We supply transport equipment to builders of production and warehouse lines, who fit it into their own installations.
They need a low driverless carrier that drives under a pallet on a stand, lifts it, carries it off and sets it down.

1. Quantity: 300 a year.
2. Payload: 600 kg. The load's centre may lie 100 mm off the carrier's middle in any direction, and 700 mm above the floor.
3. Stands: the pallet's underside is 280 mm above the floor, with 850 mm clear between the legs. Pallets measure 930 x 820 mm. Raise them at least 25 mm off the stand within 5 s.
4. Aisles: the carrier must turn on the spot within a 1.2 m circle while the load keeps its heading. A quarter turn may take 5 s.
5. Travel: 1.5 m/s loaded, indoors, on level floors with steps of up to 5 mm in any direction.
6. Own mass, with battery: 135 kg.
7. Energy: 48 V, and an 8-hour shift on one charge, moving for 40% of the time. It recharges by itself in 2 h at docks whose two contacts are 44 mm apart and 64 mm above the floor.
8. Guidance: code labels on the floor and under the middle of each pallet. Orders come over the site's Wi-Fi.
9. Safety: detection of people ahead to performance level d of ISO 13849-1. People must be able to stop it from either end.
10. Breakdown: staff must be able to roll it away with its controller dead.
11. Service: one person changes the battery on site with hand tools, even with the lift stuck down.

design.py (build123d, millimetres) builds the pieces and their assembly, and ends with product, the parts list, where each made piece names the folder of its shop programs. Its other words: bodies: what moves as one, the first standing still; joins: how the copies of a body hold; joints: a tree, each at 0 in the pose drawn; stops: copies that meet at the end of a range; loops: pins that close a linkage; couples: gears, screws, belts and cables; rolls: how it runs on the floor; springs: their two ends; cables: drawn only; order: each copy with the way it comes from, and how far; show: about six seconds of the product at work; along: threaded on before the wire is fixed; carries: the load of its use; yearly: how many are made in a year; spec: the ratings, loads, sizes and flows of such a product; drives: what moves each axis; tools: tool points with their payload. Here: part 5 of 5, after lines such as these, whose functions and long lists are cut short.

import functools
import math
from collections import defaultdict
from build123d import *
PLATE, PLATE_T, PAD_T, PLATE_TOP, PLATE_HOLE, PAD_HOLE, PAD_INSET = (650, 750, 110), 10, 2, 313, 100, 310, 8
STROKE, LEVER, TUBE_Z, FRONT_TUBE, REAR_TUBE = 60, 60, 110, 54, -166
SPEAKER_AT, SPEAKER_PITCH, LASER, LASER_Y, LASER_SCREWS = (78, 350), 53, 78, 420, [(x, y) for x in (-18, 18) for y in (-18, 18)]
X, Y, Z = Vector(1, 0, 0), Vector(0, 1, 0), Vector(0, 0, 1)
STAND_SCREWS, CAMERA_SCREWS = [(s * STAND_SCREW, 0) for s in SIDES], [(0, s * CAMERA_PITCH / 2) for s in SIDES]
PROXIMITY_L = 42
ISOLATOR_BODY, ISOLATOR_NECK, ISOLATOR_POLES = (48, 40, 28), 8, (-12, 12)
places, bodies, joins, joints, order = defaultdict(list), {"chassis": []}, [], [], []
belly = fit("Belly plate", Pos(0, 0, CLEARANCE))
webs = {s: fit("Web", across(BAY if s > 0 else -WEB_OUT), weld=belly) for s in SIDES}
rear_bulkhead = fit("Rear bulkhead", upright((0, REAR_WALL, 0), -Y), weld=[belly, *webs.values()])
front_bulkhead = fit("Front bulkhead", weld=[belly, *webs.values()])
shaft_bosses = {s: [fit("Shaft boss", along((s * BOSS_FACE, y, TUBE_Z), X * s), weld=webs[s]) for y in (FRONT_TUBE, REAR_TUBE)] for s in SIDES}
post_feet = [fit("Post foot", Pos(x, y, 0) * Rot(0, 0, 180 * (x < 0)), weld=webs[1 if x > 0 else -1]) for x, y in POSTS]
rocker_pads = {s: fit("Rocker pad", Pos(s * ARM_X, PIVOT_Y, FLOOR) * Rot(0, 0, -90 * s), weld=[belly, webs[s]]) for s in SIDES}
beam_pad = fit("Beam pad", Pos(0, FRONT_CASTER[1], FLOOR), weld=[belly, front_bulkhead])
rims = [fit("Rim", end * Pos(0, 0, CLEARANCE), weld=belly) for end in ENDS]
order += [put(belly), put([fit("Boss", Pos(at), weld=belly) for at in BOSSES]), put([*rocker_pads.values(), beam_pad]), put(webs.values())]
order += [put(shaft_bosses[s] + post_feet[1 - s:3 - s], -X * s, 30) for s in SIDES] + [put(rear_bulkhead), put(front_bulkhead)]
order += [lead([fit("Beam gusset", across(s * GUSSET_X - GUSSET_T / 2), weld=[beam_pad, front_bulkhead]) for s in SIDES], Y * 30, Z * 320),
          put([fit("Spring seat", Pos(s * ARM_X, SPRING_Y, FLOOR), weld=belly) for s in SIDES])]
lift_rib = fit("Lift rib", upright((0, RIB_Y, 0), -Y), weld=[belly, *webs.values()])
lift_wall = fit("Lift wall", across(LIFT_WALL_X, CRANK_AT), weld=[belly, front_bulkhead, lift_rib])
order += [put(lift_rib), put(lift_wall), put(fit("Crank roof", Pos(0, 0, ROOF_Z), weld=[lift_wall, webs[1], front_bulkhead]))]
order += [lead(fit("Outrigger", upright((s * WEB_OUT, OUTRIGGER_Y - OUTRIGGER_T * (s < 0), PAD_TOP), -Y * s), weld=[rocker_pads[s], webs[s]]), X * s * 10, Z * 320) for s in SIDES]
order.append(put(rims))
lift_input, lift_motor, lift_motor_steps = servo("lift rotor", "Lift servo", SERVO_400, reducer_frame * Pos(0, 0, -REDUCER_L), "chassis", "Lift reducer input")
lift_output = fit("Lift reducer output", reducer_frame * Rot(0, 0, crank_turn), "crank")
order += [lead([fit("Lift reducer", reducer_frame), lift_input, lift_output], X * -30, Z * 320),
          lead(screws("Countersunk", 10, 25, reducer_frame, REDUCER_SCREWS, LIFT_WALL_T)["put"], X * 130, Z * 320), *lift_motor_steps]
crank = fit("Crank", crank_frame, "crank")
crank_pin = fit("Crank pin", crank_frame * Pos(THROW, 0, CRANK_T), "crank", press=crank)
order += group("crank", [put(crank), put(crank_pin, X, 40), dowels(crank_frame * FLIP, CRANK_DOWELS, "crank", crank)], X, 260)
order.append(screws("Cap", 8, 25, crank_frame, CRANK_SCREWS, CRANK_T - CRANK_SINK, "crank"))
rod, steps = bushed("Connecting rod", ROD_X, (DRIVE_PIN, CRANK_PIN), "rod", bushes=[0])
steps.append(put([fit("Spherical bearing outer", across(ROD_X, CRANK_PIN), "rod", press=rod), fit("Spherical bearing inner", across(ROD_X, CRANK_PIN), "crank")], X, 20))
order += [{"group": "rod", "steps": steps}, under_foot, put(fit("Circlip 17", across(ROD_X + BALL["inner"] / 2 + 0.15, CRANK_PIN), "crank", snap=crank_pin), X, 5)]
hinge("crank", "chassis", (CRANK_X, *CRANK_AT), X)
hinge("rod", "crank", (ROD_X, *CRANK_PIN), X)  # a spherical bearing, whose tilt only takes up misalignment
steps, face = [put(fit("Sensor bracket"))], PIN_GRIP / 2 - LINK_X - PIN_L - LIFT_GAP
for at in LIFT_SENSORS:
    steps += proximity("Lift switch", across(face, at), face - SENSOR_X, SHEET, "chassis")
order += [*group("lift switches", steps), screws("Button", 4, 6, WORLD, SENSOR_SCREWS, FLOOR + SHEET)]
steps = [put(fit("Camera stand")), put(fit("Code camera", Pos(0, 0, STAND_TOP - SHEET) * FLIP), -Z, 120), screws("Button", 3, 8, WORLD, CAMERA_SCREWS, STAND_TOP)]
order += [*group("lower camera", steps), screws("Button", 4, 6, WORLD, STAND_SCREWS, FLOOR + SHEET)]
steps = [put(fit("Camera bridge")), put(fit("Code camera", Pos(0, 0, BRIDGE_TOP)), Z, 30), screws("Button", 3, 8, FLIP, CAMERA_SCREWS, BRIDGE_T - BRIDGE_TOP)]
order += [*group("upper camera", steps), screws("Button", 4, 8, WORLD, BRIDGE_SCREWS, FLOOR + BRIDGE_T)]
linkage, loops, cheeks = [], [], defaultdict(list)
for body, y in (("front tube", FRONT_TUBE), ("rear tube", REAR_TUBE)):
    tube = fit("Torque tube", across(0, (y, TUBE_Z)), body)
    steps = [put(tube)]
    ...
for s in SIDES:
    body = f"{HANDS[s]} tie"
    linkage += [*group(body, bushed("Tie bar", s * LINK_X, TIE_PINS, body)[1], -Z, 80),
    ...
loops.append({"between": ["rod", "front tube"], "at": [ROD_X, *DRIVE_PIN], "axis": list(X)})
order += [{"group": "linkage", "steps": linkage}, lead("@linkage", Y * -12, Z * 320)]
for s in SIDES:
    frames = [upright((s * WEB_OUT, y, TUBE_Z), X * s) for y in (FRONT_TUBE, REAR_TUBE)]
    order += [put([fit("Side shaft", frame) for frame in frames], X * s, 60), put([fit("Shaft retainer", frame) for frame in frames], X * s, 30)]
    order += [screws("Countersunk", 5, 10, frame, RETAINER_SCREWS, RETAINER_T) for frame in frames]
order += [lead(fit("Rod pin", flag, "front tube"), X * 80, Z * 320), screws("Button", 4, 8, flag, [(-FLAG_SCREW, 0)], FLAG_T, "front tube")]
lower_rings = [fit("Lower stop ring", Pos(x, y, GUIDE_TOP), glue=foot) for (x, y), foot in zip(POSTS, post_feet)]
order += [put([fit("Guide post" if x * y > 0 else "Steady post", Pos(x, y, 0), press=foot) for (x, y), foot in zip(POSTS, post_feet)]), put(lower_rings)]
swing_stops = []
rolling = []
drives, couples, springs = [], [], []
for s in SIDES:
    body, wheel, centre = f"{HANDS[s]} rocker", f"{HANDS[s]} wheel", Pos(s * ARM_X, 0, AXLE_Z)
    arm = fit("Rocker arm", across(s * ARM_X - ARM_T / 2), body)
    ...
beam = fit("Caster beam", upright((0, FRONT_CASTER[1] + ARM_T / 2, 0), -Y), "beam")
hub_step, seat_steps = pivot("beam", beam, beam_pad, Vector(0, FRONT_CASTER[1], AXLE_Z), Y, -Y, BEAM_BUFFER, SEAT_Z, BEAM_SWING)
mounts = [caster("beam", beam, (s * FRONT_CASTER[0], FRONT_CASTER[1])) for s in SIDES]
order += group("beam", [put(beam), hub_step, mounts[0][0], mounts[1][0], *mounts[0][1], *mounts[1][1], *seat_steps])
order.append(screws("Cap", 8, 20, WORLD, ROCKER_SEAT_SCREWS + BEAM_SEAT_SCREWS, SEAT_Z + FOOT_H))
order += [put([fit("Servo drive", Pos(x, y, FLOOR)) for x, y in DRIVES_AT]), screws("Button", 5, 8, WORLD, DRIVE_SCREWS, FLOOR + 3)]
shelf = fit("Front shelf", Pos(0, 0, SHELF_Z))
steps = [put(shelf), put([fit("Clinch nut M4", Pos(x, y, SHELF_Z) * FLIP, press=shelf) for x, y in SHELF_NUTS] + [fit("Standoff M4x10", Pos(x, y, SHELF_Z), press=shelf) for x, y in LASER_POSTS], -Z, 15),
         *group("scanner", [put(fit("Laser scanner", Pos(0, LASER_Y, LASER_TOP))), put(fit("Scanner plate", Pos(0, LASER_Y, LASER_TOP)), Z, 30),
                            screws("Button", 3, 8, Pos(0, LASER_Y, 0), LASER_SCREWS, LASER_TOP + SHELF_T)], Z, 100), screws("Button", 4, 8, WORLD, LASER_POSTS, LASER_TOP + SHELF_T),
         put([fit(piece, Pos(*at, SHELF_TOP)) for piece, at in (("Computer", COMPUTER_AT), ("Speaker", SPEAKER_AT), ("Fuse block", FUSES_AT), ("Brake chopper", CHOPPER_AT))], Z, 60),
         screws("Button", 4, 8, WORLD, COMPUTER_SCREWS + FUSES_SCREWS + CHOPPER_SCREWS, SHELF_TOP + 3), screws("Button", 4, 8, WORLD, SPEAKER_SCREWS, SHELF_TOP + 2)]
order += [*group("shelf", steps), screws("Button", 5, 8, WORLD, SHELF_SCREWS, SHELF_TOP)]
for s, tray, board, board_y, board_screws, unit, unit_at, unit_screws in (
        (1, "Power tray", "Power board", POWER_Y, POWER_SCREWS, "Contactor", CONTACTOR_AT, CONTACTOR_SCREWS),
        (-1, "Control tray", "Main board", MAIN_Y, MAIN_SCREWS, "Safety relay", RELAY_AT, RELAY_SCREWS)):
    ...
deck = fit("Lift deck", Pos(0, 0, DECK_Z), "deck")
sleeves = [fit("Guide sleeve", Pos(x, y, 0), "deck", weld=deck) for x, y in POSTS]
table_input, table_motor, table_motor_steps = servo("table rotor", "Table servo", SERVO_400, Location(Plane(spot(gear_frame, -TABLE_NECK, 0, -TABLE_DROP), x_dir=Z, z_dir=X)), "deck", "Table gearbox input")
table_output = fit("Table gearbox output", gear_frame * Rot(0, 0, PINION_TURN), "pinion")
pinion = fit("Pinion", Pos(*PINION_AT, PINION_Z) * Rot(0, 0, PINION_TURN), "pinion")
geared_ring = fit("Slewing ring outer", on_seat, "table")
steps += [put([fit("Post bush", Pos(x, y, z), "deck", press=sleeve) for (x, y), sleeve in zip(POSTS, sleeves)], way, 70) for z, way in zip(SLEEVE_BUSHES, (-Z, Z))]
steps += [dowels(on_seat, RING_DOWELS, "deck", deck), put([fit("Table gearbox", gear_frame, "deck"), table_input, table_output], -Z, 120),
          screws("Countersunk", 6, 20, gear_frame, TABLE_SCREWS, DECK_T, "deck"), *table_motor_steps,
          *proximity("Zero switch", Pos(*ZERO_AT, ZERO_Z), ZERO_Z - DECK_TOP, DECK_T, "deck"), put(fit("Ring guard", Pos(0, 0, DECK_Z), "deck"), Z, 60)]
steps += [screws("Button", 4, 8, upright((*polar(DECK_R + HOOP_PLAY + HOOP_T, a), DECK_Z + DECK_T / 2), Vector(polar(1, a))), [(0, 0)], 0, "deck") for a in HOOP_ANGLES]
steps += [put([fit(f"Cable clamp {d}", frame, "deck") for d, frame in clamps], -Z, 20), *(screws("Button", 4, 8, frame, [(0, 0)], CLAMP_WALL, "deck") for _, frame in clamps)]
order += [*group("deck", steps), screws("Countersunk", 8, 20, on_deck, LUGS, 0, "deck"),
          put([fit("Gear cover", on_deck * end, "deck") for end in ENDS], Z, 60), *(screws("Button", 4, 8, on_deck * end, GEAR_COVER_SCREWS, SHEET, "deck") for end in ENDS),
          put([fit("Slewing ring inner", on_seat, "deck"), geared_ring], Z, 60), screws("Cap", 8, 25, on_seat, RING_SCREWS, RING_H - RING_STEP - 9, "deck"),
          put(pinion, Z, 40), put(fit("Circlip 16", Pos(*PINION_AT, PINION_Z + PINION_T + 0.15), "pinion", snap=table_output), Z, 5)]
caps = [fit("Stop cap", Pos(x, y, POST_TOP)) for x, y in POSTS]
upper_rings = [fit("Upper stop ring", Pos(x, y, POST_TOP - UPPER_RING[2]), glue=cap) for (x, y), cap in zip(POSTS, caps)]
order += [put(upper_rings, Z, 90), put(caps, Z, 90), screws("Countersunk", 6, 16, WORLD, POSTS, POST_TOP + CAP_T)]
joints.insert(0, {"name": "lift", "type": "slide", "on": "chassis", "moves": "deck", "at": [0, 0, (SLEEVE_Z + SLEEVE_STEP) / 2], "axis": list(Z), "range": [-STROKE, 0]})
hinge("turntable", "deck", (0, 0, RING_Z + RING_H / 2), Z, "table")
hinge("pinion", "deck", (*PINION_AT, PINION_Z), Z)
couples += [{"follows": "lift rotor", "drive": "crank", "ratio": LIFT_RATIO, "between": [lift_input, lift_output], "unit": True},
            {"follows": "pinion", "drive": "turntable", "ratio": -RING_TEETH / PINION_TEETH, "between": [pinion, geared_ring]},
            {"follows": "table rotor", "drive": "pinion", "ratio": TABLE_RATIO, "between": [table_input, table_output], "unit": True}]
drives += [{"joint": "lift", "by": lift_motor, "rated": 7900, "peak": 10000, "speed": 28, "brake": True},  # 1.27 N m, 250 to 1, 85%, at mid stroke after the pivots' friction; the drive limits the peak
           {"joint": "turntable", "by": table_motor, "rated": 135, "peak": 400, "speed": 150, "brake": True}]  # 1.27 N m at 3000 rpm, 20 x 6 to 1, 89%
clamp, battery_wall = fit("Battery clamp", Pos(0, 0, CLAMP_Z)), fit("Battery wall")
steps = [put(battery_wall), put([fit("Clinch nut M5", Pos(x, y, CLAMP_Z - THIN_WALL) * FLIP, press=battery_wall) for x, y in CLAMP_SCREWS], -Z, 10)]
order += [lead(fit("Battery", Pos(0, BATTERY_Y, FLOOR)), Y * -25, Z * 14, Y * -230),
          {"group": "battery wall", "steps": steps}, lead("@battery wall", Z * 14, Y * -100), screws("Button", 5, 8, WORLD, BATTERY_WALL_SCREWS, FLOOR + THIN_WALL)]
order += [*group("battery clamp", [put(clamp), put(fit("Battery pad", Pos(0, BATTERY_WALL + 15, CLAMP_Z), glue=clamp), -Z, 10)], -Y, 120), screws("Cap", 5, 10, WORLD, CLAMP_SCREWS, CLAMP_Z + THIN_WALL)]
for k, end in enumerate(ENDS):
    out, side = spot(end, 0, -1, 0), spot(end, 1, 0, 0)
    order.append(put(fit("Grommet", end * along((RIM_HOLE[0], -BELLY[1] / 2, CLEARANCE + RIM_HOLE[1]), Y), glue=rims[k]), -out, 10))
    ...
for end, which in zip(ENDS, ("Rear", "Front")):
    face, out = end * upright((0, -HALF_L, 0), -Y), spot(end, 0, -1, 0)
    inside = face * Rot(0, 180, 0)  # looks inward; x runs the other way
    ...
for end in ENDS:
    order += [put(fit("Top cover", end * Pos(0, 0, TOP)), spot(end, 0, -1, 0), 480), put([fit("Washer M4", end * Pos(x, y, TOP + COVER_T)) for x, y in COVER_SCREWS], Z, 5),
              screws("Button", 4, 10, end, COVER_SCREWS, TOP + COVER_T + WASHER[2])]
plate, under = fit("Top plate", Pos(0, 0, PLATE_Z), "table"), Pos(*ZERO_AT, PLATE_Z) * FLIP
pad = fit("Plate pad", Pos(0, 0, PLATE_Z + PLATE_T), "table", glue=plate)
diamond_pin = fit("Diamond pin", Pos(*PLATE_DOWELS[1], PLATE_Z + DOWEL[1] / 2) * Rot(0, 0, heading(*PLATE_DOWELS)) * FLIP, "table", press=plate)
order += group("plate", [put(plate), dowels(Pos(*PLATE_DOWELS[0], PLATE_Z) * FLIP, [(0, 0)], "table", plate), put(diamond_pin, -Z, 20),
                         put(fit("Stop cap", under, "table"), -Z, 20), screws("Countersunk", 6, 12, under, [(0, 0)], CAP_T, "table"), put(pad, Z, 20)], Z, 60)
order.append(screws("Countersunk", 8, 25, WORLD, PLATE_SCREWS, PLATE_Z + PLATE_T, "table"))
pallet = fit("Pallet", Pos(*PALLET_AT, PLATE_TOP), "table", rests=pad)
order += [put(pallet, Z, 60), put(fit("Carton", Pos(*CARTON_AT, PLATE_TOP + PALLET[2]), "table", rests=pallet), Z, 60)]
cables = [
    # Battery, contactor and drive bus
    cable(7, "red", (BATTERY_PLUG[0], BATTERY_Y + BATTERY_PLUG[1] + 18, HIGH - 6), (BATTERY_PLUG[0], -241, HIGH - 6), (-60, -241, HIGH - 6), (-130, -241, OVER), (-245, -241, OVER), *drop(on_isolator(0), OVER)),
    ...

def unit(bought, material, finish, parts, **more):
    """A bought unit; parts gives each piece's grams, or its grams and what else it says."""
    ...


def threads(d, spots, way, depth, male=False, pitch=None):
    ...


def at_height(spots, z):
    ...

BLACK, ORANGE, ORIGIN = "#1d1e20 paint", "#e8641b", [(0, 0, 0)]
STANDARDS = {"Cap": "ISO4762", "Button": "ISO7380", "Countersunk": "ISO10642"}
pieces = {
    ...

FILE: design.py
    **unit("battery isolator switch 60 V DC 200 A, 22 mm neck, lockable knob", "PBT-GF30", "black plastic", {
        "Isolator body": {"grams": 150, "threads": threads(22, ORIGIN, Z, ISOLATOR_NECK, True, 1.5)}, "Isolator spindle": 4, "Isolator knob": {"grams": 5, "finish": "#c8302c plastic"},
        "Isolator nut": {"grams": 3, "threads": threads(22, ORIGIN, Z, 4, pitch=1.5)}}),
    **unit("crimped ring lug M6, 4 to 6 mm2, 45 degrees", "copper", "tin-plated copper", {"Cable lug": 4}),
    **unit("conical spring washer DIN 6796 M6", "spring steel", "zinc steel", {"Spring washer": 1.4}),
    **unit("DC contactor 48 V 100 A, coil 24 V 4 W", "PBT-GF30", "black plastic", {"Contactor": 190}),
    **unit("fuse block 58 V 150 A, five fused ways and a return bar", "PBT-GF30", "black plastic", {"Fuse block": 130}),
    **unit("brake chopper 57 V, 80 A peak, with its resistor, 50 W mean", "aluminium", "dark grey paint", {"Brake chopper": 240}),
    **unit("configurable two-channel safety relay 24 V 3 W for stop buttons, safety edges, a scanner and two wheel speeds, with one undelayed and three delayed outputs", "PC", "yellow plastic", {"Safety relay": 170}),
    **unit("fanless navigation computer 24 V 15 W with Wi-Fi and audio", "aluminium", "dark grey paint", {"Computer": 480}),
    **unit("loudspeaker 66 x 66, 8 ohm, 5 W", "steel", "zinc steel", {"Speaker": 138}),
    **unit("safety laser scanner 24 V 4 W, PL d, two OSSD outputs, 4 m protective field", "PC", "black plastic", {"Laser scanner": {"grams": 450, "threads": threads(3, at_height(LASER_SCREWS, 0), -Z, 8)}}),
    **unit("code reading camera 24 V 4 W with ring light", "aluminium", "black paint", {"Code camera": {"grams": 90, "threads": threads(3, at_height(CAMERA_SCREWS, 0), Z, 8)}}),
    **unit("time-of-flight range sensor 5 V", "PC", "#20303c plastic", {"Range sensor": 8}),
    **unit("infrared obstacle sensor 5 V", "PC", "#14181c plastic", {"Obstacle sensor": 10}),
    **unit("infrared docking sensor 5 V", "PC", "#14181c plastic", {"Docking sensor": 10}),
    **unit("inductive proximity switch M8 x 30, 24 V, range 4", "stainless steel 304", "stainless steel", {"Lift switch": {"grams": 10, "threads": threads(8, ORIGIN, -Z, 30, True, 1)}}),
    **unit("inductive proximity switch M8 x 42, 24 V, range 4", "stainless steel 304", "stainless steel", {"Zero switch": {"grams": 14, "threads": threads(8, ORIGIN, -Z, PROXIMITY_L, True, 1)}}),
    **unit("emergency stop button 22 mm, 30 mm head, low, twist release, 2 NC", "PA6", "black plastic", {
        "Stop button body": {"grams": 14, "threads": threads(22, ORIGIN, -Z, 13, True, 1.5)}, "Stop button head": {"grams": 9, "finish": "#c8302c plastic"},
        "Stop button nut": {"grams": 4, "threads": threads(22, ORIGIN, Z, 6, pitch=1.5)}, "Stop button contacts": 28}),
    **unit("panel push button 19 mm, momentary, flush, lit red 24 V", "aluminium", "#4a1512 paint", {"Power button": {"grams": 18, "threads": threads(19, ORIGIN, -Z, 16, True, 1)}}),
    **unit("panel push button 19 mm, momentary, flush, black, 60 V DC 2 A", "aluminium", "#17181a paint", {"Push button": {"grams": 18, "threads": threads(19, ORIGIN, -Z, 16, True, 1)}}),
    **unit("panel nut M19 x 1", "brass", "nickel", {"Button nut": {"grams": 4, "threads": threads(19, ORIGIN, Z, 3, pitch=1)}}),
    **unit("steel pallet 930 x 820", "steel", "#1c6a4c paint", {"Pallet": 16000}, prop=True),
    **unit("carton of goods", "card", "#a98466 paint", {"Carton": 10000}, prop=True),
    "Switch nut": {"bought": "ISO4035 M8x1"}, "Nut M4": {"bought": "ISO4032 M4"}, "Washer M4": {"bought": "ISO7089 M4", "finish": "blackened steel"},
    "Dowel": {"bought": "ISO2338 6x16"}, "Clinch nut M4": {"bought": "CLINCH M4"}, "Clinch nut M5": {"bought": "CLINCH M5"}, "Clinch stud": {"bought": "STUD M4x15"},
    **{name: {"bought": name.upper().replace("X", "x")} for name in places if name.startswith("Standoff")},
    **{name: {"bought": f"{STANDARDS[name.split()[0]]} {name.split()[2]}", "finish": "blackened steel"} for name in places if " screw M" in name},
}

PAYLOAD_KG = 600
product = {
    "name": "Jacking pallet transport AGV",
    "yearly": 300,
    "pieces": pieces,
    "bodies": bodies,
    "joins": joins,
    "joints": joints,
    "loops": loops,
    "couples": couples,
    "springs": springs,
    "stops": [{"joint": "lift", "at": 0, "between": [sleeves[0], upper_rings[0]]}, {"joint": "lift", "at": -STROKE, "between": [sleeves[0], lower_rings[0]]}, *swing_stops],
    "drives": drives,
    "tools": [{"on": plate, "at": [0, 0, PLATE_TOP], "payload_kg": PAYLOAD_KG}],
    "carries": [{"on": [pad], "newtons": round(PAYLOAD_KG * 9.81)}],
    "rolls": {"along": [0, 1, 0], "wheels": rolling},
    "cables": cables,
    "order": order,
    "show": [
        {"move": {"lift": -STROKE}, "seconds": 2.15},
        {"light": True, "seconds": 0.2},
        {"move": {"lift": 0}, "seconds": 2.15},
        {"move": {"roll": 400}, "seconds": 1.8},
        {"move": {"turntable": 180}, "seconds": 1.8},
    ],
    "spec": {"grams": 135000, "volts": 48, "run_hours": 8},
}
